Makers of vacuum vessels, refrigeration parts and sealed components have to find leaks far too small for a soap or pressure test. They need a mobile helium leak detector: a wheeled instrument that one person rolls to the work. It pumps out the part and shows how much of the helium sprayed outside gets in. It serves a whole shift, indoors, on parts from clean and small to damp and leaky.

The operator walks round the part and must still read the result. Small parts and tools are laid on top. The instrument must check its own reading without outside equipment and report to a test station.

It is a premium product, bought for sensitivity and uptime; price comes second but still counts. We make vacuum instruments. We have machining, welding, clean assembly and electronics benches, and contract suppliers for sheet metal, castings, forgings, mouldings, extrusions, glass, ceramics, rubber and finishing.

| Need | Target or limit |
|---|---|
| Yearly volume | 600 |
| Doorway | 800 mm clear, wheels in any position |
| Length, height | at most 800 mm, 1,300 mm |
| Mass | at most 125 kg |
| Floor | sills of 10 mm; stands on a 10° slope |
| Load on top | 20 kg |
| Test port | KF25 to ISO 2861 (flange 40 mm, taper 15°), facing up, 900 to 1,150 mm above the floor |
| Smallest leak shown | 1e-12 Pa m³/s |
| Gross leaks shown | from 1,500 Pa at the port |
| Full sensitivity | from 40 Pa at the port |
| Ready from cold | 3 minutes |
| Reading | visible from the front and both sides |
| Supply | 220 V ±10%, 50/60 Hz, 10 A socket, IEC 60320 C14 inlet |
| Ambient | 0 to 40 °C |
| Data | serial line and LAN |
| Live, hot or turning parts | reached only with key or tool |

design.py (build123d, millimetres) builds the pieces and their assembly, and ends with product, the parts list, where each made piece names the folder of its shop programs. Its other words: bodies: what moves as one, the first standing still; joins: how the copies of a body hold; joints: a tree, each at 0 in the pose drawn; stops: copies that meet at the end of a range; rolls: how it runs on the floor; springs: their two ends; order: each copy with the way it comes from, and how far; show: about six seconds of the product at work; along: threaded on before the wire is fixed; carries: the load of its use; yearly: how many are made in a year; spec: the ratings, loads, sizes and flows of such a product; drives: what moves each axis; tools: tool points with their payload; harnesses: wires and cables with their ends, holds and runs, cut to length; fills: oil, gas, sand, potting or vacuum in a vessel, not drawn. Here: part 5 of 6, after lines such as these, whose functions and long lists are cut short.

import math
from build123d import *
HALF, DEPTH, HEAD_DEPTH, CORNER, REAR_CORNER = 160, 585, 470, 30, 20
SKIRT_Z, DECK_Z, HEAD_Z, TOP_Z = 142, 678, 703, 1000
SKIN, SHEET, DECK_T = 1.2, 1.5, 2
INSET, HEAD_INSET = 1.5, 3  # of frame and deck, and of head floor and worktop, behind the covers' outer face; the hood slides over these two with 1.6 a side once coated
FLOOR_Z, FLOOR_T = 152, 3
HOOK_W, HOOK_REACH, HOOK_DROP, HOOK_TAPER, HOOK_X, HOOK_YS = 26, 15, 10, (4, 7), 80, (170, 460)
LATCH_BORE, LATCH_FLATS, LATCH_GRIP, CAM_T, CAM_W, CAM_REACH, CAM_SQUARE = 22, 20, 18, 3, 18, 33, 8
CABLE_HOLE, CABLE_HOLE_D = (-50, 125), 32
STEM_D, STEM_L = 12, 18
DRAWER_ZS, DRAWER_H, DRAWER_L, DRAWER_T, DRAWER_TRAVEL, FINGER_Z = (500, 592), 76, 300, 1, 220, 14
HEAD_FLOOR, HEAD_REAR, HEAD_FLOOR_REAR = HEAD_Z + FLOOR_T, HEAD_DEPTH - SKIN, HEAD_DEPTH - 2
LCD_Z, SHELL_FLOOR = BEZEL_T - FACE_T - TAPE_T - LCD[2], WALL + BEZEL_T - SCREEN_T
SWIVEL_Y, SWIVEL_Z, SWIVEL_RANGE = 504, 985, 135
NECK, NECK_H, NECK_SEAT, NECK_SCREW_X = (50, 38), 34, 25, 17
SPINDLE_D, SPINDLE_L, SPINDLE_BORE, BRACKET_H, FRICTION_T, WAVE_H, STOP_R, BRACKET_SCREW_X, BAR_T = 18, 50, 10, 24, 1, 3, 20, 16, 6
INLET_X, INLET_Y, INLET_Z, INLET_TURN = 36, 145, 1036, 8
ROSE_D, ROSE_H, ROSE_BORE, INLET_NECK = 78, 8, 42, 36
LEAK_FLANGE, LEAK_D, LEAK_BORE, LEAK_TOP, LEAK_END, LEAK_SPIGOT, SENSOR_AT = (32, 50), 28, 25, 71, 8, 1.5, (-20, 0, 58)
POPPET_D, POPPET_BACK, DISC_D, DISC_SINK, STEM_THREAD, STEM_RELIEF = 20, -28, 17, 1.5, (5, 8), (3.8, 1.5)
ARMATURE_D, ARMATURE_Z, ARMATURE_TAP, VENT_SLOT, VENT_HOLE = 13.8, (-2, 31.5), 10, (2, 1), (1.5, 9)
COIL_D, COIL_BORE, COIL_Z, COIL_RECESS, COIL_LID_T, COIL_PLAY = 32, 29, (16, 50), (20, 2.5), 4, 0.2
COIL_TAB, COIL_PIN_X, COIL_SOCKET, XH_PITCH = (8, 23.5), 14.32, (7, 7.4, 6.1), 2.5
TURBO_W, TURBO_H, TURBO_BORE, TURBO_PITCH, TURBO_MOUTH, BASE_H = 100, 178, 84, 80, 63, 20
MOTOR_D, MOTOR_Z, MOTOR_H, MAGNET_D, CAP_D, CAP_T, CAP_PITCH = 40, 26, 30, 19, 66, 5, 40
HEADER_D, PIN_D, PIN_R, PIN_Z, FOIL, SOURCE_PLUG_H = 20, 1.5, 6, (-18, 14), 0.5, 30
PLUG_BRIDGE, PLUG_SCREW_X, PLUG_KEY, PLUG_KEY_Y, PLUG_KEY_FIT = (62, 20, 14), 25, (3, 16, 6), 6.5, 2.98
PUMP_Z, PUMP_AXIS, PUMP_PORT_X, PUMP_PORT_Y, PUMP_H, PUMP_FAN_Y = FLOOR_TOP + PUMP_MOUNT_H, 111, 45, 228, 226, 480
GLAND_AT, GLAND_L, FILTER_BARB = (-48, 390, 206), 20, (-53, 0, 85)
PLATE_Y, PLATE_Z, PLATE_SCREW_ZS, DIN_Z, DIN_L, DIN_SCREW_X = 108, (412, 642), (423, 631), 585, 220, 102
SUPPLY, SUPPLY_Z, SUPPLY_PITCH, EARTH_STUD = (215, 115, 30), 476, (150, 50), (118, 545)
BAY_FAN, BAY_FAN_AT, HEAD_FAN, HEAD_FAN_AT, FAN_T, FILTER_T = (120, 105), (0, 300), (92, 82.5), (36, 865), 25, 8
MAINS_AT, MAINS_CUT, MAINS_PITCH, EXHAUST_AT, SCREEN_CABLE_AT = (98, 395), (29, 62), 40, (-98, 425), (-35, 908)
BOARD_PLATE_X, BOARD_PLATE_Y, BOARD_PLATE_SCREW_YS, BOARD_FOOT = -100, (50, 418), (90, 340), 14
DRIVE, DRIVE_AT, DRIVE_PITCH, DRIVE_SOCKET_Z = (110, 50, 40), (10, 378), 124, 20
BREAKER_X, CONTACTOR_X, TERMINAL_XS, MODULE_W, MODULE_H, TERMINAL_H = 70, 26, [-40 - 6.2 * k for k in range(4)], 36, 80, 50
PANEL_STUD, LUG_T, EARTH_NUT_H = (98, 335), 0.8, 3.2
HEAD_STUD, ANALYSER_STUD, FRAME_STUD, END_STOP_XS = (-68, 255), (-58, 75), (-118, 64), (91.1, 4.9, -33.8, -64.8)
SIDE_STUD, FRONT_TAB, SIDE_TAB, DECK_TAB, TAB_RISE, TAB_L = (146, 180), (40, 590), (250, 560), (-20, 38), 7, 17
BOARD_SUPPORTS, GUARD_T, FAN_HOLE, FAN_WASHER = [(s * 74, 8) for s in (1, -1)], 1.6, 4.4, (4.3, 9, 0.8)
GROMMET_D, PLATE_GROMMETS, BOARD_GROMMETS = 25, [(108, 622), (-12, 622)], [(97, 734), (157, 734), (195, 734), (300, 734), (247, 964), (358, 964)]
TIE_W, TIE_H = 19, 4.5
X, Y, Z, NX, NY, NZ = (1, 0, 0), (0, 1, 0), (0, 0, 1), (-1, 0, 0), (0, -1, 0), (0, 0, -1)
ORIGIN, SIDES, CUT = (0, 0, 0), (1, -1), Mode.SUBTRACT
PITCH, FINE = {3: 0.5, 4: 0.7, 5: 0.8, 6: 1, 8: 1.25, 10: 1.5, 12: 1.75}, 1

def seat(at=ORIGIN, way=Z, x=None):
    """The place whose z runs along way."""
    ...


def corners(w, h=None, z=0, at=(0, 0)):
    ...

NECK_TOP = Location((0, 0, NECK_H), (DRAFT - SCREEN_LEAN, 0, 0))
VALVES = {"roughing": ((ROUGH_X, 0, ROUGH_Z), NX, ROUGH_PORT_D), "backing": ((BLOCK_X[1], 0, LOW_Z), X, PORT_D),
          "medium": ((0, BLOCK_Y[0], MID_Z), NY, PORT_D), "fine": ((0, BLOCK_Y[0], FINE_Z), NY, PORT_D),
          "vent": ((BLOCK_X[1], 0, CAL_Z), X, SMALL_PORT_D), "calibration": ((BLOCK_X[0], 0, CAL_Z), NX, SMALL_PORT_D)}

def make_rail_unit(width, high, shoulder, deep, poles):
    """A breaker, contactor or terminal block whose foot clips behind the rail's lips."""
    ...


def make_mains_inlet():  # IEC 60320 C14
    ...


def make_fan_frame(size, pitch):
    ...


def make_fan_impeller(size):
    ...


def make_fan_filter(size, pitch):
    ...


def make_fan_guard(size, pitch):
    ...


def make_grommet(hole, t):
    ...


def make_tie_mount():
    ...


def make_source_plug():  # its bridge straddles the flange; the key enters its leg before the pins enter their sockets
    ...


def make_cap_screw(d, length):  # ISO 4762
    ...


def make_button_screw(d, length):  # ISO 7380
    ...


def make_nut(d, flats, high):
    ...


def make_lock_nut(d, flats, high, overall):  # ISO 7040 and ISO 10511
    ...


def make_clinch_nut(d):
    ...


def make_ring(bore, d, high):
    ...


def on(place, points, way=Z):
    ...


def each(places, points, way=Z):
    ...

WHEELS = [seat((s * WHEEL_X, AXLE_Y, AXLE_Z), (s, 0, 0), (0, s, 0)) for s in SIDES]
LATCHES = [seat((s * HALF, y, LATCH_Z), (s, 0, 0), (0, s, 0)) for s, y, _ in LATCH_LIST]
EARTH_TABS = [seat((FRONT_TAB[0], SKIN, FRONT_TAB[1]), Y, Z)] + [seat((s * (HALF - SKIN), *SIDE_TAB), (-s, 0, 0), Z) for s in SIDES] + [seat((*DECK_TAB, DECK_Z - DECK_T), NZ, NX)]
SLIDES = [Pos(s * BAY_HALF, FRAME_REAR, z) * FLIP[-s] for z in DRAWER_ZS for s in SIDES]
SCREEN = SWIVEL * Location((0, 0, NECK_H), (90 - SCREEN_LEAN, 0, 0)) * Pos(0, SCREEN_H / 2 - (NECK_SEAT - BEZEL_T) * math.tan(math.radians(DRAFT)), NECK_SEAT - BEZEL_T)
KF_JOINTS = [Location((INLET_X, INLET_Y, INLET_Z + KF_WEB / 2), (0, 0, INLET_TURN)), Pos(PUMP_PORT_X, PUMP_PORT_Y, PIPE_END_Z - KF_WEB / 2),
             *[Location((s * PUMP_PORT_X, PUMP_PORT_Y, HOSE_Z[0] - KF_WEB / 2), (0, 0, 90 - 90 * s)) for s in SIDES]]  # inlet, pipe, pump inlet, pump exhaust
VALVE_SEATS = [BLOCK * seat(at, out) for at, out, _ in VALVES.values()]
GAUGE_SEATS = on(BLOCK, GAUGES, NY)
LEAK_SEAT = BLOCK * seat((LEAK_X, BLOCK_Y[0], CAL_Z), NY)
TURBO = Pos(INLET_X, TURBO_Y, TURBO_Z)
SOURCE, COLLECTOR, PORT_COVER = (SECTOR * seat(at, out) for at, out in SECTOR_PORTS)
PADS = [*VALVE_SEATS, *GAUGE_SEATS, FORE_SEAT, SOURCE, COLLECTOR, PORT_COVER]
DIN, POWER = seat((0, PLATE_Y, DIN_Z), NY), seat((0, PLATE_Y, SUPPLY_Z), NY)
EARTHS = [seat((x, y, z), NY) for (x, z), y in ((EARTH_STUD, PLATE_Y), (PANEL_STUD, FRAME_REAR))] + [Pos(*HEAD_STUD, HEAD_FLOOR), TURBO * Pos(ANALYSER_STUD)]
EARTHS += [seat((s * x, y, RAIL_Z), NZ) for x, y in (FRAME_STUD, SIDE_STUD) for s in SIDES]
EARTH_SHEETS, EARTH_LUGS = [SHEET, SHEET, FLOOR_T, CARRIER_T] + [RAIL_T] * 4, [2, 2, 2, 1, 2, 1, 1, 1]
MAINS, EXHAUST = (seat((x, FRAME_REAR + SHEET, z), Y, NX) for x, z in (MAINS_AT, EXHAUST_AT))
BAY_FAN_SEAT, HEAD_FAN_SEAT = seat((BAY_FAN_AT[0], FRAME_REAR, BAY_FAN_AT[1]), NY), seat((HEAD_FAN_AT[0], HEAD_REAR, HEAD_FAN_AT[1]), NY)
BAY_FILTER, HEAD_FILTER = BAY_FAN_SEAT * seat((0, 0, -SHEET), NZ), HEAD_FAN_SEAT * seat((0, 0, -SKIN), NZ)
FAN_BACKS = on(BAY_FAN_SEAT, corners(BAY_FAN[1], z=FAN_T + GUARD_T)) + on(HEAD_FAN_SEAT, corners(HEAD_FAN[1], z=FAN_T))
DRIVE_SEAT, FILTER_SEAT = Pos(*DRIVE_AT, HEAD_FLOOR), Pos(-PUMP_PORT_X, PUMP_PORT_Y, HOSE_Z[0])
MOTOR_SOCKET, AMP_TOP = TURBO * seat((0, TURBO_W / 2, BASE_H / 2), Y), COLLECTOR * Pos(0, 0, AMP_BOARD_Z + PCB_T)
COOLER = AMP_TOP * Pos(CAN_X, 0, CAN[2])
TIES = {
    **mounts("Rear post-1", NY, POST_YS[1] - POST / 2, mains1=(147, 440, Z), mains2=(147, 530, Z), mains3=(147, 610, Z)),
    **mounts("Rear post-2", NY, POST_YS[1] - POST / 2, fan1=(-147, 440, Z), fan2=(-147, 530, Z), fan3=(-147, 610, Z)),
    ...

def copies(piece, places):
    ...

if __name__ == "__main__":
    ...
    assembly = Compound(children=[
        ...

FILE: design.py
        *copies(make_rail_unit(6, TERMINAL_H, 30, 42, 1), on(DIN, [(x, 0) for x in TERMINAL_XS[:2]])),  # Terminal
        *copies(make_rail_unit(6, TERMINAL_H, 30, 42, 1), on(DIN, [(x, 0) for x in TERMINAL_XS[2:]])),  # Earth terminal
        *copies(make_rail_unit(6, 44, 24, 33, 1), on(DIN, [(x, 0) for x in END_STOP_XS])),  # End stop
        *copies(make_ring(0, 4, 16), [place * Pos(0, 0, -t) for place, t in zip(EARTHS, EARTH_SHEETS)]),  # Earth stud
        *copies(make_ring(4.3, 8, LUG_T), EARTHS),  # Earth washer
        *copies(make_nut(4, 7, EARTH_NUT_H), [place * Pos(0, 0, 2 * LUG_T + k * (LUG_T + EARTH_NUT_H)) for place, lugs in zip(EARTHS, EARTH_LUGS) for k in range(lugs)]),  # Earth nut
        MAINS * make_mains_inlet(),  # Mains inlet-1
        *copies(make_button_screw(3, 8), on(MAINS, [(s * MAINS_PITCH / 2, 0, 3) for s in SIDES])),  # Mains inlet screw
        *copies(make_clinch_nut(3), on(MAINS, [(s * MAINS_PITCH / 2, 0, -SHEET) for s in SIDES], NZ)),  # Mains inlet nut
        BAY_FAN_SEAT * make_fan_frame(*BAY_FAN),  # Bay fan frame-1
        BAY_FAN_SEAT * make_fan_impeller(BAY_FAN[0]),  # Bay fan impeller-1
        BAY_FILTER * make_fan_filter(*BAY_FAN),  # Bay fan filter-1
        BAY_FAN_SEAT * Pos(0, 0, FAN_T) * make_fan_guard(*BAY_FAN),  # Bay fan guard-1
        HEAD_FAN_SEAT * make_fan_frame(*HEAD_FAN),  # Head fan frame-1
        HEAD_FAN_SEAT * make_fan_impeller(HEAD_FAN[0]),  # Head fan impeller-1
        HEAD_FILTER * make_fan_filter(*HEAD_FAN),  # Head fan filter-1
        *copies(make_cap_screw(4, 45), on(BAY_FILTER, corners(BAY_FAN[1], z=FILTER_T)) + on(HEAD_FILTER, corners(HEAD_FAN[1], z=FILTER_T))),  # Fan screw
        *copies(make_ring(*FAN_WASHER), FAN_BACKS),  # Fan washer
        *copies(make_lock_nut(4, 7, 3.2, 5), each(FAN_BACKS, [(0, 0, FAN_WASHER[2])])),  # Fan nut
        Pos(*CABLE_HOLE, DECK_Z - DECK_T) * make_grommet(CABLE_HOLE_D, DECK_T),  # Deck grommet-1
        Pos(*CABLE_HOLE, HEAD_Z) * make_grommet(CABLE_HOLE_D, FLOOR_T),  # Head grommet-1
        seat((SCREEN_CABLE_AT[0], HEAD_REAR, SCREEN_CABLE_AT[1]), Y) * make_grommet(16, SKIN),  # Screen grommet-1
        *copies(make_grommet(GROMMET_D, SHEET), [seat((x, PLATE_Y, z), Y) for x, z in PLATE_GROMMETS] + [seat((BOARD_PLATE_X, *at), NX) for at in BOARD_GROMMETS]),  # Plate grommet
        *copies(make_tie_mount(), [place for _, place in TIES.values()]),  # Tie mount
        SOURCE * make_source_plug(),  # Source plug-1
        SOURCE * Pos(PLUG_SCREW_X, PLUG_KEY_Y, -PLUG_KEY[2]) * make_ring(0, *PLUG_KEY[:2]),  # Plug key-1
        *copies(make_cap_screw(3, 20), on(SOURCE, [(s * PLUG_SCREW_X, 0, PLUG_BRIDGE[2]) for s in SIDES])),  # Plug screw
    ])


# ======== Names, joints and the order of assembly

BLACK, WHITE, GREY = "#17191b paint", "#eef0f0 paint", "#9ba5a8 paint"
S235, DC01, ALU, SS304, SS304L = "mild steel S235", "steel DC01", "aluminium 6061-T6", "stainless steel 304", "stainless steel 304L"
HANDS = ("right", "left")
COVERS = ("front cover", "right panel", "left panel")
COVER_OF = [COVERS[k] for k in (0, 0, 1, 2, 1, 2)]  # for each latch


def made(material, finish, *names, **more):
    return {name: {"folder": name.lower().replace(" ", "_"), "material": material, "finish": finish, **more} for name in names}


def bought(what, *names, **more):
    return {name: {"bought": what, **more} for name in names}


def thread(male, d, start, end, pitch=None, at=(0, 0)):
    return {"male": male, "d": d, "pitch": pitch or PITCH[d], "from": [*at[:2], start], "to": [*at[:2], end]}


def named(piece, first, last=None):
    return [f"{piece}-{k}" for k in range(first, (last or first) + 1)]


def ones(*pieces, k=1):
    return [f"{piece}-{k}" for piece in pieces]


def lot(piece, k, size):
    """The k-th set of so many copies."""
    return named(piece, size * (k - 1) + 1, size * k)


def spot(place, at=ORIGIN):
    return [round(v, 4) for v in (place * Pos(at)).position]


def way(place, along=Z):
    return [round(v, 6) for v in (place * Pos(along)).position - place.position]


def joint(name, kind, on_body, moves, place, along=Z, **more):
    return {"name": name, "type": kind, "on": on_body, "moves": moves, "at": spot(place), "axis": way(place, along), **more}


def put(what, source=None, travel=40, **more):
    what = [what if what[0] == "@" or what[-1].isdigit() else what + "-1"] if isinstance(what, str) else what
    return {"put": what, **({"from": list(source), "travel": travel} if source else {}), **more}


def singly(names, source, travel=20):
    return [put(name, source, travel) for name in names]


def group(name, steps, source=None, travel=40, **more):
    return [{"group": name, "steps": steps}, put("@" + name, source, travel, **more)]


DISCS = ones("Roughing valve disc") + named("Valve disc", 1, 3) + named("Small valve disc", 1, 2)
TIE_MOUNTS = {name: f"Tie mount-{k}" for k, name in enumerate(TIES, 1)}


def stuck_on(*pieces, travel=10):
    return [put(TIE_MOUNTS[name], way(place), travel) for name, (copy, place) in TIES.items() if copy.rsplit("-", 1)[0] in pieces]


def unlatched(cover):
    return {f"latch {k}": 90 for k, owner in enumerate(COVER_OF, 1) if owner == cover}


def wheel_steps(k):
    out, inward = way(WHEELS[k - 1]), way(WHEELS[k - 1], NZ)
    bearing = lambda n: ones("Wheel bearing inner", "Wheel bearing outer", k=n)
    return [*group(f"wheel {k}", [put(ones("Wheel centre", "Tyre", k=k)), put(bearing(2 * k - 1), inward), put(f"Wheel spacer-{k}", out), put(bearing(2 * k), out), put(f"Hub cap-{k}", out)], out, 80),
            put(f"Axle collar-{k}", out), put(f"Axle screw-{k}", out),
            put(ones("Castor stem", "Castor fork", "Castor axle", "Castor wheel", "Castor tread", "Castor pedal", k=k), NZ, 60)]


def welded_to(k):
    """Hooks, earth tab and stiffeners of the k-th cover."""
    return lot("Cover hook", k, 2) + [f"Earth tab-{k}"] + ([f"Cover hook-{7 + k}", *lot("Panel stiffener", k - 1, 2)] if k > 1 else named("Cover hook", 7, 8))


def cover_steps(k, piece, out, moves, more=()):
    """A cover is hung in while the deck is off, and its cams are set to the keepers."""
    latches = [(n, way(LATCHES[n - 1]), way(LATCHES[n - 1], NZ)) for n, owner in enumerate(COVER_OF, 1) if owner == piece.lower()]
    fitted = [step for n, outward, inward in latches for step in (put(ones("Latch housing", "Latch insert", k=n), outward), put(f"Latch nut-{n}", inward))]
    return [*group(piece.lower(), [put(piece), put(welded_to(k), -Vector(out), 80), *fitted, *more], path=[[0, 0, HOOK_DROP + 2], *moves]),
            *[put(f"{name}-{n}", inward, 60) for n, _, inward in latches for name in ("Latch cam", "Cam screw")]]


def clamp_steps(k, further=()):
    at = KF_JOINTS[k - 1]
    return [*group(f"clamp {k}", [put(f"Clamp body-{k}"), put(f"Eye bolt-{k}", way(at, X)), put(f"Bolt pin-{k}", Z)], path=[way(at, (0, -65, 0)), *further]),
            put(f"Clamp jaw-{k}", way(at, Y), 40), put(f"Jaw pin-{k}", Z, 17), put(f"Wing nut-{k}", way(at, Y), 28)]


def ring_steps(k, source=Z, travel=20):
    return group(f"centring ring {k}", [put(f"Centring ring-{k}"), *([put("Inlet mesh", Z)] if k == 1 else []), put(f"Flange seal-{k}", Z)], source, travel)


def flange_steps(name, k, steps, travel=60):
    """Builds a flanged unit aside, lays its O-ring in and screws it on."""
    out = way(PADS[k - 1])
    return [*group(name, [*steps, put(f"Face seal-{k}", way(PADS[k - 1], NZ))], out, travel), *singly(lot("Flange screw", k, 4), out)]


def valve_steps(k):
    """Bonnet, guide tube and core are welded and take the plunger; the coil goes on once the flange is screwed down."""
    out, inward = way(PADS[k - 1]), way(PADS[k - 1], NZ)
    armature = group(f"armature {k}", [put(f"Valve armature-{k}"), put(f"Armature stop-{k}", out)], inward, 50)
    inside = [put(f"Valve spring-{k}", inward, 50), *group(f"poppet {k}", [put(f"Valve poppet-{k}"), put(DISCS[k - 1], inward)], inward, 50)]
    return [*flange_steps(f"valve {k}", k, [put(f"Valve bonnet-{k}"), *singly(ones("Guide tube", "Valve core", k=k), out), *armature, *inside], 70), put(f"Coil can-{k}", out, 60),
            *group(f"coil {k}", [put(f"Coil bobbin-{k}"), put(f"Coil winding-{k}", in_place="wound"), put(f"Coil socket-{k}", out)], out, 60),
            *singly(ones("Coil lid", "Coil washer", "Coil nut", k=k), out)]


def earth_steps(k):
    """The k-th stud's toothed washer, and the nut on its first lug."""
    return singly([f"Earth washer-{k}", f"Earth nut-{sum(EARTH_LUGS[:k - 1]) + 1}"], way(EARTHS[k - 1]), 15)


def fan_steps(name, k, *guard):
    """Four bolts pass through filter, panel, fan and guard."""
    return [put(ones(f"{name} fan frame", f"{name} fan impeller"), NY, 60), put(f"{name} fan filter", Y), put(lot("Fan screw", k, 4), Y, 60), *guard,
            put(lot("Fan washer", k, 4), NY, 20), put(lot("Fan nut", k, 4), NY, 20)]


ON_RAIL = ones("Breaker", "Contactor") + named("Terminal", 1, 2) + named("Earth terminal", 1, 2) + named("End stop", 1, 4)
IN_HEAD_FLOOR = named("Floor nut", 1, 6) + named("Analyser mount nut", 1, 4) + ["Earth stud-3"]
IN_TOP_RAIL = {1: ["Earth stud-6", "Earth stud-7"], 2: ["Earth stud-5", "Earth stud-8"]}
SPACERS = ["Stator spacer-1", "Port spacer-1", *named("Stator spacer", 2, 6)]
TROLLEY_STEPS = [
    put("Floor"), put("Axle beam", NZ), put("Axle plate-1", X), put("Axle plate-2", NX), put("Axle", X, 400),
    *group("rear beam", [put("Rear beam"), put("Castor pad-1", X, 70), put("Castor pad-2", NX, 70), put("Beam cap-1", X), put("Beam cap-2", NX)], NZ, 80),
    put(named("Floor bearer", 1, 2), NZ, 80), put(named("Post stub", 1, 2), NZ, 80),
    put(named("Front post", 1, 2) + named("Rear post", 1, 2), Z), put(named("Drawer rail", 1, 4), Z, 200), put(named("Cross tube", 1, 2), Z),
    put(named("Seam strip", 1, 2), NY, 90), put(named("Hook lug", 1, 4), Z, 100),
    *[step for k in (1, 2) for step in group(f"top rail {k}", [put(f"Top rail-{k}"), put(IN_TOP_RAIL[k], Z), put([f"Keeper-{n}" for n in (k, k + 2, k + 4)], NZ)], Z)],
    put(named("Rivet nut", 1, 6), Y), put(named("Rivet nut", 7, 10), NY), *wheel_steps(1), *wheel_steps(2)]
BAY_STEPS = [
    *stuck_on("Front post", "Rear post", "Top rail", "Cross tube", travel=30), put(named("Pump mount", 1, 4), Z), put(named("Pump mount nut", 1, 4), NZ),
    put(ones("Vane pump", "Vane pump rotor"), path=[[0, 0, 5], [0, -560, 0]]), put(named("Pump screw", 1, 4), Z),
    *ring_steps(4), put("Mist filter", Z), *clamp_steps(4),
    *ring_steps(3), *group("hose", [put("Bellows"), put("Bellows end-1", NZ), put("Bellows end-2", Z)], Z), *clamp_steps(3), *ring_steps(2),
    *group("electrics", [put("Electrics plate"), put(named("Rail nut", 1, 2) + ["Earth stud-1"], Y), put(named("Plate grommet", 1, 2), Y), put("Mounting rail", NY), put(named("Rail screw", 1, 2), NY),
                         put("Power supply", NY), put(named("Supply screw", 1, 4), Y), *singly(ON_RAIL, NY),
                         *earth_steps(1), *stuck_on("Electrics plate", "Power supply")], NY, 170),
    put(named("Electrics plate screw", 1, 4), NY), put("Earth nut-2", NY, 15), put("Terminal cover", NY), put(named("Terminal cover screw", 1, 2), NY),
    *[step for k in range(5, len(EARTHS) + 1) for step in earth_steps(k)], put("Earth nut-9", NZ, 15),
    *[step for k, place in enumerate(SLIDES, 1) for step in (put(ones("Slide channel", "Slide runner", k=k), way(place, X)), put(lot("Slide screw", k, 2), way(place, NX)))],
    *cover_steps(2, "Right panel", X, [[19.5, 0, 0], [0, 0, 60], [120, 0, 0]]), *cover_steps(3, "Left panel", NX, [[-19.5, 0, 0], [0, 0, 60], [-120, 0, 0]]),
    *cover_steps(1, "Front cover", NY, [[0, -130, 0]], [put("Oil window", Y)]),
    *group("deck", [put("Deck"), put("Earth tab-4", NZ), put("Deck grommet", Z)], Z),
    *group("handle", [put("Handle"), put(named("Handle foot", 1, 2), NZ)], Z), *singly(named("Handle screw", 1, 8), Z)]
REAR_STEPS = [
    put("Drawer guard", Y, 320), put(named("Guard screw", 1, 2), NX), put(named("Guard screw", 3, 4), X),  # once the side covers' cams are in
    *group("rear panel", [put("Rear panel"), put(named("Mains inlet nut", 1, 2), NY), put("Earth stud-2", Y), *stuck_on("Rear panel"), *fan_steps("Bay", 1, put("Bay fan guard", NY)),
                          put("Mains inlet", Y, 60), put(named("Mains inlet screw", 1, 2), Y), *earth_steps(2), put("Exhaust fitting", Y), put("Exhaust nut", NY)], Y, 120),
    put("Earth nut-4", NY, 15), put(named("Rear panel screw", 1, 6), Y),
    *[step for k in (1, 2) for step in (*group(f"drawer {k}", [put(f"Drawer-{k}"), put(f"Drawer front-{k}", Y)], Y, 320),
                                        *[put(lot("Drawer screw", 2 * k - (s > 0), 2), path=[[-s * 20, 0, 0], [-s * 80, 0, FINGER_Z], [0, 400, 0]]) for s in SIDES])]]
TURBO_STEPS = [
    put("Turbo base"), put("Thrust ring", NZ, 80), put("Damper ring-2", NZ, 80), put("Turbo motor stator", NZ, 70),
    *group("motor socket", [put("Motor socket"), put("Socket seal", NY)], Y), put(named("Socket screw", 1, 2), Y),
    *group("spindle", [put("Turbo shaft"), *singly(["Balance washer-2", "Turbo motor rotor", "Balance washer-1"], NZ, 60), put(ones("Turbo bearing inner", "Turbo bearing outer"), NZ),
                       put(ones("Turbo bearing inner", "Turbo bearing outer", k=2), Z)], NZ, 110),
    *group("bearing cap", [put("Bearing cap"), put(ones("Cap seal", "Preload washer"), Z), put("Damper ring-1", Z)], NZ), put(named("Bearing cap screw", 1, 4), NZ),
    put("Base seal", Z, 90), put("Drag sleeve", Z, 90), put("Turbo rotor", Z, 70), put("Rotor screw", Z, 90),
    *[step for k, spacer in enumerate(SPACERS, 1) for step in (put(f"Stator half-{2 * k - 1}", Y, 70), put(f"Stator half-{2 * k}", NY, 70), put(spacer, Z, 100))],
    put("Stack spring", Z), put("Turbo casing", Z, 170), put(named("Casing screw", 1, 4), NZ), *group("carrier", [put("Analyser plate"), put("Earth stud-4", NZ)], NZ),
    put(named("Analyser screw", 1, 4), NZ), put("Mouth seal", Z)]
AMPLIFIER_STEPS = [  # the board is washed and baked on the bench, and the module is shut in dry air
    put("Amplifier box"), put(named("Desiccant", 1, 2), NX), put("Amplifier gasket-1", NX),
    *group("electrometer", [put("Amplifier board"), put(named("Pin socket", 1, 4), X), *singly(["Shield can", "Cooler", "Gap pad"], NX)], NX),
    *group("amplifier lid", [put("Amplifier lid"), put("Amplifier gasket-2", X)], NX), put(named("Amplifier lid screw", 1, 4), NX), put("Amplifier seal", X)]
SECTOR_STEPS = [
    put("Spectrometer chamber"), put("Plug key", X),
    *group("lower pole", [put("Pole-1"), *group("slits", [put("Slit plate"), put("Baffle", NY)], NY, 60), put(named("Slit screw", 1, 2), NY, 60), put("Pole seal-1", Z)], NZ, 50), put(named("Pole screw", 1, 4), NZ),
    *group("upper pole", [put("Pole-2"), put("Pole seal-2", NZ)], Z), put(named("Pole screw", 5, 8), Z),
    *flange_steps("ion source", 10, [put("Feedthrough flange"), put("Feedthrough header", X), put(named("Feedthrough pin", 1, 7), X), put("Ion box", NX), put(ones("Repeller", "Extractor"), NX), put(named("Filament", 1, 2), NX)]),
    *flange_steps("collector", 11, [put("Collector flange"), put(named("Collector bush", 1, 2), NX), put(named("Feedthrough pin", 8, 11), NX),
                                    *singly(["Suppressor-1", "Suppressor-2", "Collector screen", "Collector"], X, 40)]),
    *flange_steps("port cover", 12, [put("Port cover")]),
    *group("magnet", [put("Yoke bar"), put("Yoke plate-1", NZ), put(named("Yoke plate screw", 1, 2), NZ), put("Yoke plate-2", Z), put(named("Yoke plate screw", 3, 4), Z),
                      put(named("Magnet", 1, 2), NY, 80)], Y, 110), put(named("Yoke screw", 1, 2), Y), *stuck_on("Yoke bar"),
    *group("amplifier", AMPLIFIER_STEPS, NX), put(named("Amplifier screw", 1, 2), NX)]
BLOCK_STEPS = [
    put("Valve block"), *stuck_on("Valve block"), *[step for k in range(1, len(VALVES) + 1) for step in valve_steps(k)],
    *flange_steps("inlet gauge", 7, [put("Pirani gauge-1")]), *flange_steps("outlet gauge", 8, [put("Pirani gauge-2")]),
    *flange_steps("foreline", 9, [put("Foreline pipe"), put("Foreline flange", Z), put("Flange stub-1", NZ)]),
    *group("reference leak", [put("Leak reservoir"), put("Fill tube", NZ), put("Leak flange", Y), put("Leak thimble", Y),  # then it is pumped out, charged, pinched off and calibrated
                              put("Pinch cap", NZ), put("Leak sensor", NX), put("Leak seal", Y)], NY),
    put(named("Leak screw", 1, 2), NY), put("Vent filter", NY), put("Inlet seal", Z), put("Inlet", Z), put(named("Inlet screw", 1, 4), Z, 80), put(named("Port seal", 1, 3), Y)]
SCREEN_STEPS = [
    put("Screen post"), put("Screen spindle", NZ), put("Stop pin", NZ), put("Friction washer-1", NZ, 60), put("Screen bracket", NZ, 60),
    *[put(name, NZ) for name in ("Friction washer-2", "Wave washer", "Spindle washer", "Spindle nut-1", "Spindle nut-2")],
    put("Screen shell", Z), *stuck_on("Screen shell"), put("Post plate", way(SCREEN)), put(named("Post screw", 1, 2), way(NECK_TOP), 20), put(named("Spine screw", 1, 2), way(SCREEN, NZ)),
    put("Display board", way(SCREEN)), put(named("Display board screw", 1, 4), way(SCREEN)),
    *group("bezel", [put("Screen bezel"), put("Screen facia", way(SCREEN)), *singly(["Screen gasket", "Touchscreen"], way(SCREEN, NZ))], way(SCREEN)), put(named("Shell screw", 1, 4), way(SCREEN, NZ), 50)]
HEAD_STEPS = [
    *group("head frame", [put("Head floor"), put(IN_HEAD_FLOOR, NZ), put(named("Plinth side", 1, 2), NZ), put(named("Plinth end", 1, 2), NZ), put(named("Plinth sleeve", 1, 4), NZ),
                          put(named("Hood rest", 1, 4), NZ), put(named("Head post", 1, 4), Z), put("Screen bar", Y), put(named("Head rail", 1, 2), Z), put(named("Rivet nut", 11, 18), Y), put("Head grommet", Z)], Z), put(named("Head bolt", 1, 4), Z, 50),
    *stuck_on("Head floor", "Head post"), put("Turbo drive", Z), put(named("Drive screw", 1, 2), Z), put(named("Analyser mount", 1, 4), Z),
    *group("analyser", [*TURBO_STEPS, *group("spectrometer", SECTOR_STEPS, Z, 60), put(named("Chamber screw", 1, 4), Z, 70),
                        *group("valve block", BLOCK_STEPS, NY, 150), put(named("Block screw", 1, 4), NY, 60)], Z, 500),
    *singly(named("Mount screw", 1, 4), Z), *earth_steps(3), *earth_steps(4), put("Earth nut-6", Z, 15), *clamp_steps(2, [[-60, 0, 40], [0, 550, 0]]),
    *group("light", [put("Light bracket"), *stuck_on("Light bracket"), put(named("Light standoff", 1, 2), Y), put("Light board", NY), put("Light diffuser", NY), put(named("Diffuser screw", 1, 2), NY)], NY, 90),
    put(named("Light bracket screw", 1, 2), Z, 20),
    *group("boards", [put("Board plate"), put(named("Board standoff", 1, 8) + named("Plate grommet", 3, 8), X), *stuck_on("Board plate"), put(named("Board support", 1, 2), NX),
                      put(ones("Control board", "Source board"), NX), put(named("Board screw", 1, 8), NX)], Z, 300),
    put(named("Board plate screw", 1, 2), Z, 20), put("Source plug", X, 20), put(named("Plug screw", 1, 2), X, 30),
    *group("screen", SCREEN_STEPS, Y, 60), put(named("Bracket screw", 1, 2), NY, 45),
    *group("worktop", [put("Worktop"), put("Inlet collar", Z), put("Inlet rose", Z), put(named("Rose screw", 1, 3), NZ), put("Hood felt-1", X), put("Hood felt-2", NX)], Z, 50),
    *singly(["Worktop screw-1", "Worktop screw-3", *named("Board plate top screw", 1, 2)], NZ), put(["Worktop screw-2", "Worktop screw-4"], path=[[0, 0, -20], [0, -30, 0], [350, 0, 0]]),
    *group("head panel", [put("Head panel"), put(named("Board standoff", 9, 12), Y), put("Screen grommet", Y),
                          *group("data board", [put("Data board"), put(ones("Signal socket", "Serial socket"), Y)], NY), put(named("Board screw", 9, 12), NY), put(named("Jack post", 1, 4), Y), *fan_steps("Head", 2)],
           path=[[0, 130, 0], [0, 0, 480]]),
    *singly(named("Head panel screw", 1, 4), Y), put("Hood", path=[[0, (HEAD_INSET - SKIN) / 2, 0], [0, 0, 480]]), put(named("Hood screw", 1, 4), Y, 20)]
CLAMP_OPEN = {"wing nut": 1080, "swing bolt": 80, "clamp jaw": 100}


# ======== Wiring
# Supply             Source                                              Volts      Amps  Harness
# mains              C14 inlet: filter, fuses T10 A, switch; breaker D10 220 AC     4.5   Mains, Supply feed
# 24 V               power supply of 320 W, its minus earthed            24         13.4  Bay loom, Head loom: 6.7 A steady, 10.1 A while a valve pulls in
# drive              control board, fuse 6.3 A                           24         4.6   Drive feed
# valves             control board, slow fuse 1 A; three open at most    24         0.42  Valves: 3.5 A for 30 ms, then 0.7 A in the coil and 0.14 A from the supply
# boards, fans       control board, fuse 2.5 A                           24         1.7   Source bus, Data bus, Screen cable
# ion source         source board                                        to 450     3     Ion source
# suppressor         source board, the ion box's voltage through 1 M     to 440     0     Ion source
# amplifier, cooler  data board                                          +-5 and 2  1     Amplifier cable
# earth              inlet, rear panel, plate, frame, deck, head, analyser                Inlet earth, Mains, Frame earth, Head earth, Analyser earth, Deck earth, and one for each cover
#
# Load or sensor     Drive or input                                                       Harness
# vane pump          contactor, whose coil hangs on control J5; thermal switch inside     Pump feed, Pump cable
# molecular pump     brushless drive, set and read over RS485 at control J2               Turbo cable, Stator leads
# six valve coils    MOSFETs at control J3, pulled in one at a time; shut without current Valves
# two gauges         control J4, 0 to 10 V; poor vacuum cuts the filament                 Gauges
# leak's thermistor  control J4                                                           Gauges
# two filaments      source J2, one of them spare                                         Ion source
# collector          amplifier board, read and ranged at data J2                          Amplifier cable
# cooler             data J2, switched by the thermistor beside the feedback resistors    Amplifier cable, Cooler leads
# two fans           control J5 and J6, each with tacho                                   Bay fan, Head fan
# light strip        control J7                                                           Light
# touchscreen        display J2                                                           Touch cable
# The deck and each lift-off cover have an earth lead that plugs on a bare tab; hood, handle and drawer guard are earthed through their screws, on bare seats.
# The inlet's switch cuts every drive. Each cover over live, hot or turning parts needs a key or a tool, so none has an interlock.

def header(board, number, **more):
    return {"board": f"{board} board-1", "ref": f"J{number}", **more}


def plug(copy, by, place, at, out=Z, row=X, **more):
    return {"on": copy, "by": by, "at": spot(place, at), "out": way(place, out), "row": way(place, row), **more}


def wire_ends(copy, by, place, out, **pins):
    middle = sum(map(Vector, pins.values()), Vector()) / len(pins)
    return {"on": copy, "by": by, "at": spot(place, middle), "out": way(place, out), "row": way(place, Z if "fork" in by else X), "pins": {pin: spot(place, at) for pin, at in pins.items()}}


def module(piece, x, side, **poles):
    """Ferrules in the top (1) or the bottom (-1) of a unit on the rail."""
    return wire_ends(f"{piece}-1", "ferrule", DIN * Pos(x, side * MODULE_H / 2, 38), (0, side, 0), **poles)


def terminal(copy, k, side):
    return plug(copy, "ferrule", DIN, (TERMINAL_XS[k], side * TERMINAL_H / 2, 22), (0, side, 0))


def lug(stud, level, out):
    return plug(f"Earth stud-{stud}", "ring M4", EARTHS[stud - 1], (0, 0, LUG_T + level * (LUG_T + EARTH_NUT_H)), out, Z)


def cover_tab(k):
    return plug(f"Earth tab-{k}", "spade 6.3", EARTH_TABS[k - 1], (TAB_L, 0, TAB_RISE + LUG_T / 2), X, Y)


def inline(by, at, out, mates):
    return {"by": by, "at": at, "out": out, "row": X, "mates": mates}


def harness(name, after, d, ends, runs, wires=(), cables=(), cover=None, **forks):
    """d is the bundle's size at its ties; forks are the places where it branches."""
    ties = {stop: {"tie": TIE_MOUNTS[stop], "at": spot(TIES[stop][1], (0, 0, TIE_H + d / 2)), "along": way(TIES[stop][1], X)} for run in runs for stop in run if stop in TIES}
    return {"name": name, "after": after, "ends": ends, "holds": {**ties, **{fork: {"at": at, "along": along} for fork, (at, along) in forks.items()}},
            "runs": [{"via": run, "cover": cover} if cover and run is runs[0] else run for run in runs], "wires": list(wires), "cables": list(cables)}


def pin_to_pin(first, second, size, cores):
    return [[net, f"{first}.{k}", f"{second}.{k}", f"{size} {colour}", amps] for k, (net, colour, amps) in enumerate(cores, 1)]


def cable(kind, first, second, cores):
    return {"kind": kind, "from": first, "to": second, "cores": [[net, str(k), str(k), colour, amps] for k, (net, colour, amps) in enumerate(cores, 1)]}


def bus(amps):
    return [("+24V", "red", amps), ("GND", "black", amps), ("BUS_A", "yellow", 0.03), ("BUS_B", "white", 0.03)]


LIVE, NEUTRAL, EARTH = "1.5 mm2 brown", "1.5 mm2 blue", "1.5 mm2 green-yellow"
BREAKER_POLES, CONTACTOR_POLES = {"L": (9, 0, 0), "N": (-9, 0, 0)}, {"L": (12, 0, 0), "N": ORIGIN}
STRIP = POWER * Pos(SUPPLY[0] / 2 - 8, 0, 16)
BAY_PLUG, FAN_PLUG = ("Mini-Fit 2x4", (*CABLE_HOLE, 610)), ("JST SM 3", (-135, 545, 385))
IN_BAY, IN_HEAD, PANEL_ON = "Electrics plate screw-4", "Board plate screw-2", "Head panel screw-4"

BAY_HARNESSES = [
    harness("Inlet earth", "Mains inlet screw-2", 3, {"inlet": plug("Mains inlet-1", "spade 6.3", MAINS, (0, -20, -45), NZ), "stud": lug(2, 0, NX)},
            [["inlet", 115, (85, 515, 365), (68, 555, 340), "stud"]], [["PE", "inlet.1", "stud.1", EARTH]]),
    harness("Mains", IN_BAY, 7.4,
            {"inlet": wire_ends("Mains inlet-1", "spade 6.3", MAINS, NZ, L=(-7, 15, -45), N=(7, 15, -45)), "panel": lug(2, 1, X), "plate": lug(1, 1, Y),
             "breaker": module("Breaker", BREAKER_X, 1, **BREAKER_POLES)},
            [["rear", 50, "mains1", 90, (145, 542, 485), "mains2", 80, (146, 542, 570), "mains3", 115, "mains4", 138, "mains5", 138, "mains6", 130, (108, 125, 622), "front"], ["inlet", 105, (115, 495, 390), "rear"], ["panel", 92, (121, 564, 340), (123, 538, 358), "rear"],
             ["front", 85, (116, 62, 632), (122, 62, 648), "mains7", 44, "breaker"], ["front", 90, (118, 72, 595), "plate"]],
            [["L", "inlet.L", "breaker.L", LIVE, 4.5], ["N", "inlet.N", "breaker.N", NEUTRAL, 4.5], ["PE", "panel.1", "plate.1", EARTH]],
            cover="sleeve", rear=((142, 535, 395), Z), front=((108, 88, 622), NY)),
    harness("Supply feed", "Terminal-2", 6,
            {"breaker": module("Breaker", BREAKER_X, -1, **BREAKER_POLES), "contactor": module("Contactor", CONTACTOR_X, -1, **CONTACTOR_POLES), "plate": lug(1, 0, NY),
             "supply": wire_ends("Power supply-1", "fork M4", STRIP, X, L=(0, 38, 0), N=(0, 28.5, 0), PE=(0, 19, 0)), "zero": plug("Power supply-1", "fork M4", STRIP, (0, -9.5, 0), X, Z)},
            [["breaker", 75, (50, 66, 515), "contactor"], ["breaker", 80, (85, 62, 510), "fork"], ["plate", 54, "fork"], ["fork", 28, "supply"], ["fork", 51, "zero"]],
            [["L1", "breaker.L", "contactor.L", LIVE, 3.5], ["N1", "breaker.N", "contactor.N", NEUTRAL, 3.5], ["L1", "breaker.L", "supply.L", "1 mm2 brown", 1.1],
             ["N1", "breaker.N", "supply.N", "1 mm2 blue", 1.1], ["PE", "plate.1", "supply.PE", "1 mm2 green-yellow"], ["PE", "plate.1", "zero.1", "1 mm2 green-yellow"]], fork=((124, 70, 504), Y)),
    harness("Pump feed", "Terminal-2", 5,
            {"contactor": module("Contactor", CONTACTOR_X, 1, **CONTACTOR_POLES), "live": terminal("Terminal-1", 0, 1), "neutral": terminal("Terminal-2", 1, 1)},
            [["contactor", 48, "feed1", 23, "fork"], ["fork", 50, "live"], ["fork", 53, "neutral"]],
            [["L2", "contactor.L", "live.1", LIVE, 3.5], ["N2", "contactor.N", "neutral.1", NEUTRAL, 3.5]], fork=((-22, 71, 655), NX)),
    harness("Pump cable", IN_BAY, 7.1,
            {"live": terminal("Terminal-1", 0, -1), "neutral": terminal("Terminal-2", 1, -1), "earth": terminal("Earth terminal-1", 2, -1),
             "strip": {"by": "strip", "at": (-55, 68, 515), "along": NZ}, "motor": plug("Vane pump-1", "lead", Pos(-GLAND_L, 0, PUMP_Z), GLAND_AT, NX, Y)},
            [["strip", 82, "pump1", 105, (-110, 50, 395), "pump2", 332, (-112, 250, 365), (-105, 365, 378), "motor"],
             ["live", 50, "strip"], ["neutral", 50, "strip"], ["earth", 65, (-72, 76, 538), "strip"]],  # the earth core lets go last
            [["L2", "live.1", "strip.1", LIVE, 3.5], ["N2", "neutral.1", "strip.2", NEUTRAL, 3.5], ["PE", "earth.1", "strip.3", EARTH]],
            [cable("3x1.5 cable", "strip", "motor", [("L2", "brown", 3.5), ("N2", "blue", 3.5), ("PE", "green-yellow", 0)])]),
    harness("Frame earth", "Earth nut-8", 3, {"rail": terminal("Earth terminal-2", 3, 1), "stud": lug(5, 0, X)}, [["rail", 95, (-70, 68, 650), "stud"]], [["PE", "rail.1", "stud.1", EARTH]]),
    harness("Deck earth", "Earth nut-9", 3, {"stud": lug(5, 1, Y), "tab": cover_tab(4)}, [["stud", 140, (-116, 25, 640), (-100, 24, 618), (-84, 32, 645), "tab"]], [["PE", "stud.1", "tab.1", EARTH]]),
    harness("Front cover earth", "Cam screw-2", 3, {"stud": lug(6, 0, NX), "tab": cover_tab(1)}, [["stud", 190, (70, 50, 655), (20, 40, 655), (20, 20, 645), "tab"]], [["PE", "stud.1", "tab.1", EARTH]]),
    *[harness(f"{hand.title()} panel earth", f"Cam screw-{4 + k}", 3, {"stud": lug(6 + k, 0, NY), "tab": cover_tab(1 + k)},
              [["stud", 190, (s * 146, 280, 660), (s * 146, 295, 630), "tab"]], [["PE", "stud.1", "tab.1", EARTH]]) for k, (hand, s) in enumerate(zip(HANDS, SIDES), 1)],
    harness("Bay loom", IN_BAY, 6,
            {"supply": wire_ends("Power supply-1", "fork M4", STRIP, X, plus=(0, -38, 0), minus=(0, -19, 0)), "coil": module("Contactor", CONTACTOR_X, 1, A1=(-12, 0, -6), A2=(-12, 0, -14)),
             "head": inline(*BAY_PLUG, NZ, "Head loom.bay"), "fan": inline(*FAN_PLUG, Z, "Bay fan.plug")},
            [["supply", 95, (122, 70, 410), "bay1", 120, "bay2", 130, "bay3", 58, "fork"], ["fork", 56, "head"], ["fork", 155, (-15, 130, 600), (-12, 108, 622), (0, 85, 638), "coil"],
             ["fork", 85, "fan7", 125, "fan6", 138, "fan5", 138, "fan4", 115, "fan3", 80, (-146, 542, 570), "fan2", 90, (-145, 542, 485), "fan1", 50, "fan"]],
            [["+24V_IN", "supply.plus", "head.1", "AWG16 red", 6.7], ["GND", "supply.minus", "head.2", "AWG16 black", 6.7], ["+24V", "head.3", "coil.A1", "AWG22 red", 0.13],
             ["CONTACTOR", "head.4", "coil.A2", "AWG22 violet", 0.13], ["+24V", "head.5", "fan.1", "AWG22 red", 0.21], ["BAY_FAN", "head.6", "fan.2", "AWG22 grey", 0.21],
             ["BAY_TACHO", "head.7", "fan.3", "AWG22 yellow"]], fork=((-50, 122, 545), Z)),
    harness("Bay fan", "Fan nut-4", 2.6, {"fan": plug("Bay fan frame-1", "lead", BAY_FAN_SEAT, (-BAY_FAN[0] / 2, 30, 6), NX, Y), "plug": inline(*FAN_PLUG, NZ, "Bay loom.fan")},
            [["fan", 31, "fan8", 85, "plug"]], pin_to_pin("fan", "plug", "AWG24", [("+24V", "red", 0.21), ("BAY_FAN", "black", 0.21), ("BAY_TACHO", "yellow", 0)])),
    harness("Exhaust hose", IN_BAY, 16, {"filter": plug("Mist filter-1", "fitting", FILTER_SEAT, FILTER_BARB, NZ), "panel": plug("Exhaust fitting-1", "fitting", EXHAUST, (0, 0, -32), NZ)},
            [["filter", 375, (-98, 290, 432), (-70, 420, 425), "panel"]], cables=[{"kind": "PU hose", "d": 16, "from": "filter", "to": "panel"}]),
]

VALVE_COLOURS = ("brown", "orange", "yellow", "violet", "grey", "white")
HEAD_HARNESSES = [
    harness("Head earth", "Earth nut-5", 3, {"rail": terminal("Earth terminal-1", 2, 1), "stud": lug(3, 0, NY)},
            [["rail", 260, (-47, 95, 635), (-26, 96, 632), (-16, 108, 626), (-35, 130, 645), (-43, 128, DECK_Z), (-45, 130, 712), (-62, 160, 718), "earth1", 46, "stud"]], [["PE", "rail.1", "stud.1", EARTH]]),
    harness("Analyser earth", "Earth nut-6", 3, {"frame": lug(3, 1, Y), "analyser": lug(4, 0, NX)}, [["frame", 58, "analyser"]], [["PE", "frame.1", "analyser.1", EARTH]]),
    harness("Head loom", IN_HEAD, 4.2, {"bay": inline(*BAY_PLUG, Z, "Bay loom.head"), "power": header("Control", 1), "control": header("Control", 5)},
            [["bay", 185, (*CABLE_HOLE, DECK_Z), (*CABLE_HOLE, 712), (-90, 97, 734), "fork"], ["fork", 51, "power"], ["fork", 90, (-130, 68, 750), "head1", 75, "head2", 50, "control"]],
            [["+24V_IN", "bay.1", "power.1", "AWG16 red", 6.7], ["GND", "bay.2", "power.2", "AWG16 black", 6.7], ["+24V", "bay.3", "control.1", "AWG22 red", 0.13],
             ["CONTACTOR", "bay.4", "control.2", "AWG22 violet", 0.13], ["+24V", "bay.5", "control.3", "AWG22 red", 0.21], ["BAY_FAN", "bay.6", "control.4", "AWG22 grey", 0.21],
             ["BAY_TACHO", "bay.7", "control.5", "AWG22 yellow"]], cover="braid", fork=((-118, 97, 735), NX)),
    harness("Valves", IN_HEAD, 5,
            {"board": header("Control", 3), **{name: plug(f"Coil socket-{k}", "JST XH 2", place, (COIL_TAB[1], 0, COIL_Z[1] + COIL_SOCKET[2] / 2), X, Y, keyed="by its wire's colour and length")
                                               for k, (name, place) in enumerate(zip(VALVES, VALVE_SEATS), 1)}},
            [["board", 95, (-140, 195, 753), (-108, 195, 734), "first"], ["first", 65, "valves1", 95, "valves2", 27, "left"], ["left", 75, "roughing"], ["left", 65, "calibration"],
             ["first", 130, (-50, 165, 722), (-28, 135, 716), "valves3", 70, "valves4", 80, "valves5", 27, "front"], ["front", 55, "medium"], ["front", 79, "fine"],
             ["front", 75, (100, 120, 825), "valves6", 33, "right"], ["right", 135, "vent"], ["right", 95, "backing"]],
            [wire for k, (name, colour) in enumerate(zip(VALVES, VALVE_COLOURS), 1)
             for wire in (["+24V_VALVES", f"board.{k + len(VALVES)}", f"{name}.1", "AWG22 red", 0.7], [name.upper(), f"board.{k}", f"{name}.2", f"AWG22 {colour}", 0.7])],
            first=((-82, 195, 734), X), left=((-90, 210, 905), Z), front=((82, 115, 795), Z), right=((108, 180, 833), Y)),

    harness("Gauges", IN_HEAD, 4,
            {"board": header("Control", 4), "leak": plug("Leak sensor-1", "JST PH 2", LEAK_SEAT, SENSOR_AT, NX, Y),
             **{name: plug(f"Pirani gauge-{k}", "JST XH 3", GAUGE_SEATS[k - 1], (0, 0, 61), keyed="by its wire's colour") for k, name in enumerate(("inlet", "outlet"), 1)}},
            [["board", 140, (-135, 157, 753), (-100, 157, 734), (-85, 148, 750), "gauges1", 85, "gauges2", 40, "first"], ["first", 145, (-55, 55, 920), "leak"], ["first", 90, "gauges3", 27, "second"],
             ["second", 135, "inlet"], ["second", 90, "outlet"]],
            [[net, f"board.{k}", to, f"AWG26 {colour}", 0.04] for k, (net, to, colour) in enumerate((
                ("+24V", "inlet.1", "red"), ("GND", "inlet.2", "black"), ("INLET_GAUGE", "inlet.3", "white"), ("+24V", "outlet.1", "red"), ("GND", "outlet.2", "black"),
                ("OUTLET_GAUGE", "outlet.3", "yellow"), ("LEAK_NTC", "leak.1", "grey"), ("GND", "leak.2", "black")), 1)], first=((-80, 50, 833), X), second=((25, 28, 833), X)),
    harness("Light", IN_HEAD, 2, {"board": header("Control", 7), "light": header("Light", 1)}, [["board", 80, "light1", 95, "light2", 135, "light"]],
            pin_to_pin("board", "light", "AWG26", [("+24V", "red", 0.04), ("LIGHT", "black", 0.04)]), cover="twisted"),
    harness("Drive feed", IN_HEAD, 5, {"board": header("Control", 2), "drive": plug("Turbo drive-1", "Mini-Fit 2x2", DRIVE_SEAT, (-DRIVE[0] / 2 - 1, 0, DRIVE_SOCKET_Z), NX, Y)},
            [["board", 105, (-145, 133, 742), "drive1", 85, "drive2", 170, (-120, 290, 738), (-100, 300, 737), (-82, 340, 735), "drive"]],
            pin_to_pin("board", "drive", "AWG20", [("+24V_DRIVE", "red", 4.6), ("GND", "black", 4.6), ("DRIVE_A", "yellow", 0.03), ("DRIVE_B", "white", 0.03)]), cover="twisted"),
    harness("Turbo cable", "Mount screw-4", 6.2,
            {"drive": plug("Turbo drive-1", "Micro-Fit 2x2", DRIVE_SEAT, (DRIVE[0] / 2 + 1, 0, DRIVE_SOCKET_Z), X, Y), "pump": plug("Motor socket-1", "M12 4", MOTOR_SOCKET, (0, 0, 16), row=Y, exit=X)},
            [["drive", 100, "turbo1", 130, (115, 301, 736), "pump"]], cables=[cable("3x0.5 screened cable", "drive", "pump", [("U", "brown", 3.1), ("V", "black", 3.1), ("W", "grey", 3.1)])]),
    harness("Stator leads", "Socket screw-2", 2.4,  # the socket's own leads, soldered through the open motor bore
            {"stator": plug("Turbo motor stator-1", "solder", TURBO, (0, 16, MOTOR_Z), NZ, pitch=4), "socket": plug("Motor socket-1", "lead", MOTOR_SOCKET, ORIGIN, NZ, pitch=2)},
            [["stator", 46, tuple(spot(TURBO, (0, 24, BASE_H / 2))), "socket"]], pin_to_pin("stator", "socket", "AWG22 PTFE", [("U", "brown", 3.1), ("V", "black", 3.1), ("W", "grey", 3.1)])),
    harness("Source bus", IN_HEAD, 3, {"control": header("Control", 10, keyed="any of the three bus sockets serves"), "source": header("Source", 1)},
            [["control", 45, "bus1", 44, "source"]], pin_to_pin("control", "source", "AWG24", bus(0.75))),
    harness("Data bus", IN_HEAD, 3, {"control": header("Control", 9, keyed="any of the three bus sockets serves"), "data": header("Data", 1, after=PANEL_ON)},
            [["control", 165, (-140, 250, 870), (-135, 285, 815), "data1", 130, (-115, 295, 735), (-100, 300, 730), "data2", 150, (-66, 410, 712), "data3", 80, "data"]],
            pin_to_pin("control", "data", "AWG24", bus(0.2)), cover="twisted"),
    harness("Ion source", "Source plug-1", 4.8, {"board": header("Source", 2), "bias": header("Amplifier", 5),
                                                 "source": plug("Feedthrough header-1", "push-pull 7", SOURCE, (0, 0, SOURCE_PLUG_H), drawn="Source plug-1", keyed="by a dowel")},
            [["board", 90, (-145, 358, 947), (-105, 358, 964), "fork", 150, (-50, 395, 960), "source1", 195, (130, 385, 940), (140, 335, 930), "source"], ["fork", 55, "bias"]],
            [["SUPPRESSOR_FEED", "board.2", "bias.1", "AWG22 PTFE 600 V yellow", 0]] + [[net, f"board.{a}", f"source.{b}", f"AWG22 PTFE 600 V {colour}", amps] for net, a, b, colour, amps in (
                ("BOX", 6, 1, "red", 0), ("EXTRACTOR", 1, 2, "violet", 0), ("FILAMENT_1", 7, 3, "white", 3), ("RETURN", 3, 4, "black", 3), ("REPELLER", 5, 5, "orange", 0),
                ("RETURN", 4, 6, "black", 3), ("FILAMENT_2", 8, 7, "grey", 3))], cover="sleeve", fork=((-90, 358, 966), X)),
    harness("Amplifier cable", IN_HEAD, 5.9, {"amplifier": header("Amplifier", 1), "data": header("Data", 2, after=PANEL_ON)}, [["amplifier", 105, "amplifier1", 50, "amplifier2", 120, "data"]],
            cables=[cable("10x0.14 screened cable", "amplifier", "data", [("+5V", "red", 0.06), ("-5V", "blue", 0.02), ("COARSE", "white", 0), ("FINE", "yellow", 0), ("GND", "grey", 0),
                                                                          ("AMP_NTC", "green", 0), ("+2V", "pink", 1), ("COOLER_RETURN>GND", "brown", 1), ("RANGE_ON", "violet", 0), ("GND", "black", 0.04)])]),
    harness("Cooler leads", "Cooler-1", 1.6, {"cooler": plug("Cooler-1", "lead", COOLER, (7.5, 5, 1.7), X, Y, pitch=1.2), "board": header("Amplifier", 2, by="solder")},
            [["cooler", 30, "board"]], pin_to_pin("cooler", "board", "AWG26 PTFE", [("+2V", "red", 1), ("COOLER_RETURN", "black", 1)])),
    harness("Head fan", PANEL_ON, 2.6, {"fan": plug("Head fan frame-1", "lead", HEAD_FAN_SEAT, (-HEAD_FAN[0] / 2, 15, 20), NX, Y), "board": header("Control", 6)},
            [["fan", 110, "blower2", 120, "blower1", 175, (-85, 245, 940), (-100, 244, 962), (-125, 225, 955), "board"]],
            pin_to_pin("fan", "board", "AWG24", [("+24V", "red", 0.13), ("HEAD_FAN", "black", 0.13), ("HEAD_TACHO", "yellow", 0)])),
    harness("Screen cable", "Display board screw-4", 3.2, {"display": header("Display", 1), "control": header("Control", 8, keyed="any of the three bus sockets serves", after=PANEL_ON)},
            [["display", 50, "screen3", 360, tuple(spot(SCREEN, (-30, -50, -12))), (0, SWIVEL_Y, SWIVEL_Z + NECK_H), (0, SWIVEL_Y, SWIVEL_Z - SPINDLE_L), (-15, 500, 905), (SCREEN_CABLE_AT[0], HEAD_DEPTH, SCREEN_CABLE_AT[1]),
              "screen2", 105, "screen1", 170, (-85, 260, 962), (-100, 250, 966), (-135, 238, 950), "control"]], pin_to_pin("display", "control", "AWG26 flex", bus(0.13)), cover="braid"),
    harness("Touch cable", "Display board screw-4", 1, {"board": header("Display", 2), "module": plug("Touchscreen-1", "lead", SCREEN, (0, 0, LCD_Z - 0.5), Y)},
            [["board", 100, tuple(spot(SCREEN, (0, 62, -10))), "module"]], cables=[{"kind": "FFC 20-way 0.5 pitch", "from": "board", "to": "module", "amps": 0.2}]),
]


# ======== The product

IN_INLET, IN_PUMP = [INLET_X, INLET_Y, TOP_Z + ROSE_H], [PUMP_PORT_X, PUMP_PORT_Y, PUMP_Z + PUMP_H - 10]

product = {
    "name": "Mobile helium leak detector",
    "yearly": 600,
    "pieces": {
        **made(S235, BLACK, "Floor", "Floor bearer", "Post stub", "Axle beam", "Axle plate", "Rear beam", "Beam cap", "Castor pad", "Front post", "Rear post", "Cross tube", "Drawer rail", "Top rail", "Keeper",
               "Hook lug", "Seam strip", "Hood rest", "Plinth side", "Plinth end", "Plinth sleeve", "Head floor", "Head post", "Head rail", "Screen bar"),
        **made("structural steel S355", BLACK, "Axle"),
        **made(DC01, BLACK, "Deck"),
        **made(S235, GREY, "Handle", "Handle foot"),
        **made(DC01, WHITE, "Front cover", "Right panel", "Left panel", "Panel stiffener", "Cover hook", "Rear panel", "Drawer", "Drawer front", "Hood", "Head panel"),
        **made("galvanised steel DX51D", "zinc steel", "Light bracket", "Board plate", "Electrics plate", "Drawer guard"),
        **made(S235, "zinc steel", "Latch cam", "Post plate"),
        **made("free-cutting steel 11SMnPb30", "zinc steel", "Wheel spacer", "Screen spindle"),
        **made("free-cutting steel 11SMnPb30", "blackened steel", "Axle collar"),
        **made(ALU, "#2b3236 paint", "Worktop", "Screen post", "Screen bracket"),
        **made("ABS", "#23282c plastic", "Screen bezel", "Screen shell"),
        **made("acrylic", "#8cf0d2 plastic", "Light diffuser"),
        **made("acrylic", "#4a5961 plastic", "Screen facia"),
        **made("acrylic", "#08090a plastic", "Oil window"),
        **made("foam", "black rubber", "Screen gasket"),
        **made("felt", "black rubber", "Hood felt"),
        **made("rubber EPDM", "black rubber", "Inlet collar", "Amplifier gasket"),
        **made("acetal (POM)", "black plastic", "Friction washer"),
        **made(SS304L, "chrome", "Inlet", "Inlet rose", "Inlet cap"),  # polished bright, as the clamps are
        **made(SS304, "chrome", "Clamp body", "Clamp jaw"),
        **made(SS304L, "stainless steel", "Centring ring", "Foreline flange", "Foreline pipe", "Flange stub", "Bellows", "Bellows end", "Guide tube",
               "Leak flange", "Leak reservoir", "Ion box", "Slit plate", "Baffle", "Collector screen"),
        **made("phosphor bronze", "phosphor bronze", "Armature stop"),
        **made(SS304L, "stainless steel", "Valve poppet", threads=[thread(True, STEM_THREAD[0], ARMATURE_Z[0] + STEM_RELIEF[1], ARMATURE_Z[0] + STEM_THREAD[1])]),
        **made("stainless steel 430", "stainless steel", "Valve armature", threads=[thread(False, STEM_THREAD[0], ARMATURE_Z[0], ARMATURE_Z[0] + ARMATURE_TAP)]),
        **made("stainless steel 430", "stainless steel", "Valve core", "Valve bonnet"),
        **made("free-cutting steel 11SMnPb30", "zinc steel", "Coil can"),
        **made(S235, "zinc steel", "Coil lid"),
        **made("PBT-GF30 V0", "black plastic", "Coil bobbin"),
        **made("copper winding", "copper", "Coil winding"),
        **made("quartz glass", "clear", "Leak thimble"),
        **made("copper OFHC", "copper", "Fill tube", set=True),
        **made(SS304L, "stainless steel", "Repeller", "Collector", folder="plain_electrode"),
        **made(SS304L, "stainless steel", "Extractor", "Suppressor", folder="slit_electrode"),
        **made(SS304, "stainless steel", "Valve spring", "Balance washer"),
        **made("rubber FKM", "black rubber", "Valve disc", "Roughing valve disc", "Small valve disc"),
        **made(ALU, "aluminium", "Valve block", "Turbo casing", "Turbo base", "Bearing cap", "Drag sleeve", "Stator half", "Stator spacer", "Port spacer", "Spectrometer chamber",
               "Port cover", "Amplifier box", "Amplifier lid"),
        **made("aluminium 5052-H32", "aluminium", "Analyser plate"),
        **made("aluminium 7075-T6", "aluminium", "Turbo rotor"),
        **made("stainless steel 17-4PH", "stainless steel", "Turbo shaft"),
        **made(S235, "nickel", "Pole", "Yoke plate", "Yoke bar"),
        **made("nickel alloy Kovar", "nickel", "Feedthrough flange", "Collector flange", "Feedthrough pin"),
        **made("ceramic Al2O3", "white ceramic", "Feedthrough header", "Collector bush"),
        **made("nickel silver", "nickel", "Shield can"),
        **made("FR4", "green plastic", "Control board", "Source board", "Data board", "Display board", "Light board", "Amplifier board"),

        **bought("wheel 200 x 40, grey rubber tyre, 150 kg", "Wheel centre", finish="#d3dadb plastic", material="PA6", grams=520),
        **bought("wheel 200 x 40, grey rubber tyre, 150 kg", "Tyre", finish="#87949a rubber", material="rubber", grams=530),
        **bought("wheel 200 x 40, grey rubber tyre, 150 kg", "Hub cap", finish="#d3dadb plastic", material="PA6", grams=2),
        **bought("BEARING 6003", "Wheel bearing inner", "Wheel bearing outer"),
        **bought("swivel castor 100 with brake, 100 kg", "Castor stem", finish="blackened steel", material="steel", grams=65, threads=[thread(True, STEM_D, 0, STEM_L)]),
        **bought("swivel castor 100 with brake, 100 kg", "Castor axle", finish="zinc steel", material="steel", grams=32),
        **bought("swivel castor 100 with brake, 100 kg", "Castor fork", finish="#1d2022 plastic", material="PA6-GF30", grams=300),
        **bought("swivel castor 100 with brake, 100 kg", "Castor wheel", finish="#e4e8e8 plastic", material="PA6", grams=140),
        **bought("swivel castor 100 with brake, 100 kg", "Castor tread", finish="#98a2a6 rubber", material="rubber PU", grams=70),
        **bought("swivel castor 100 with brake, 100 kg", "Castor pedal", finish="#25282c plastic", material="PA6-GF30", grams=40),
        **bought("quarter-turn key latch, 22 mm housing", "Latch housing", finish="#c5cfce paint", material="zinc", grams=40, threads=[thread(True, LATCH_BORE, -SKIN, 0.3 - LATCH_GRIP, 1.5)]),
        **bought("quarter-turn key latch, 22 mm housing", "Latch insert", finish="#c5cfce paint", material="zinc", grams=22, threads=[thread(False, 6, 0.2 - LATCH_GRIP - CAM_T, -7)]),
        **bought("toothed earthing nut M22 x 1.5", "Latch nut", finish="zinc steel", material="steel", grams=8, threads=[thread(False, LATCH_BORE, 0, 4, 1.5)]),
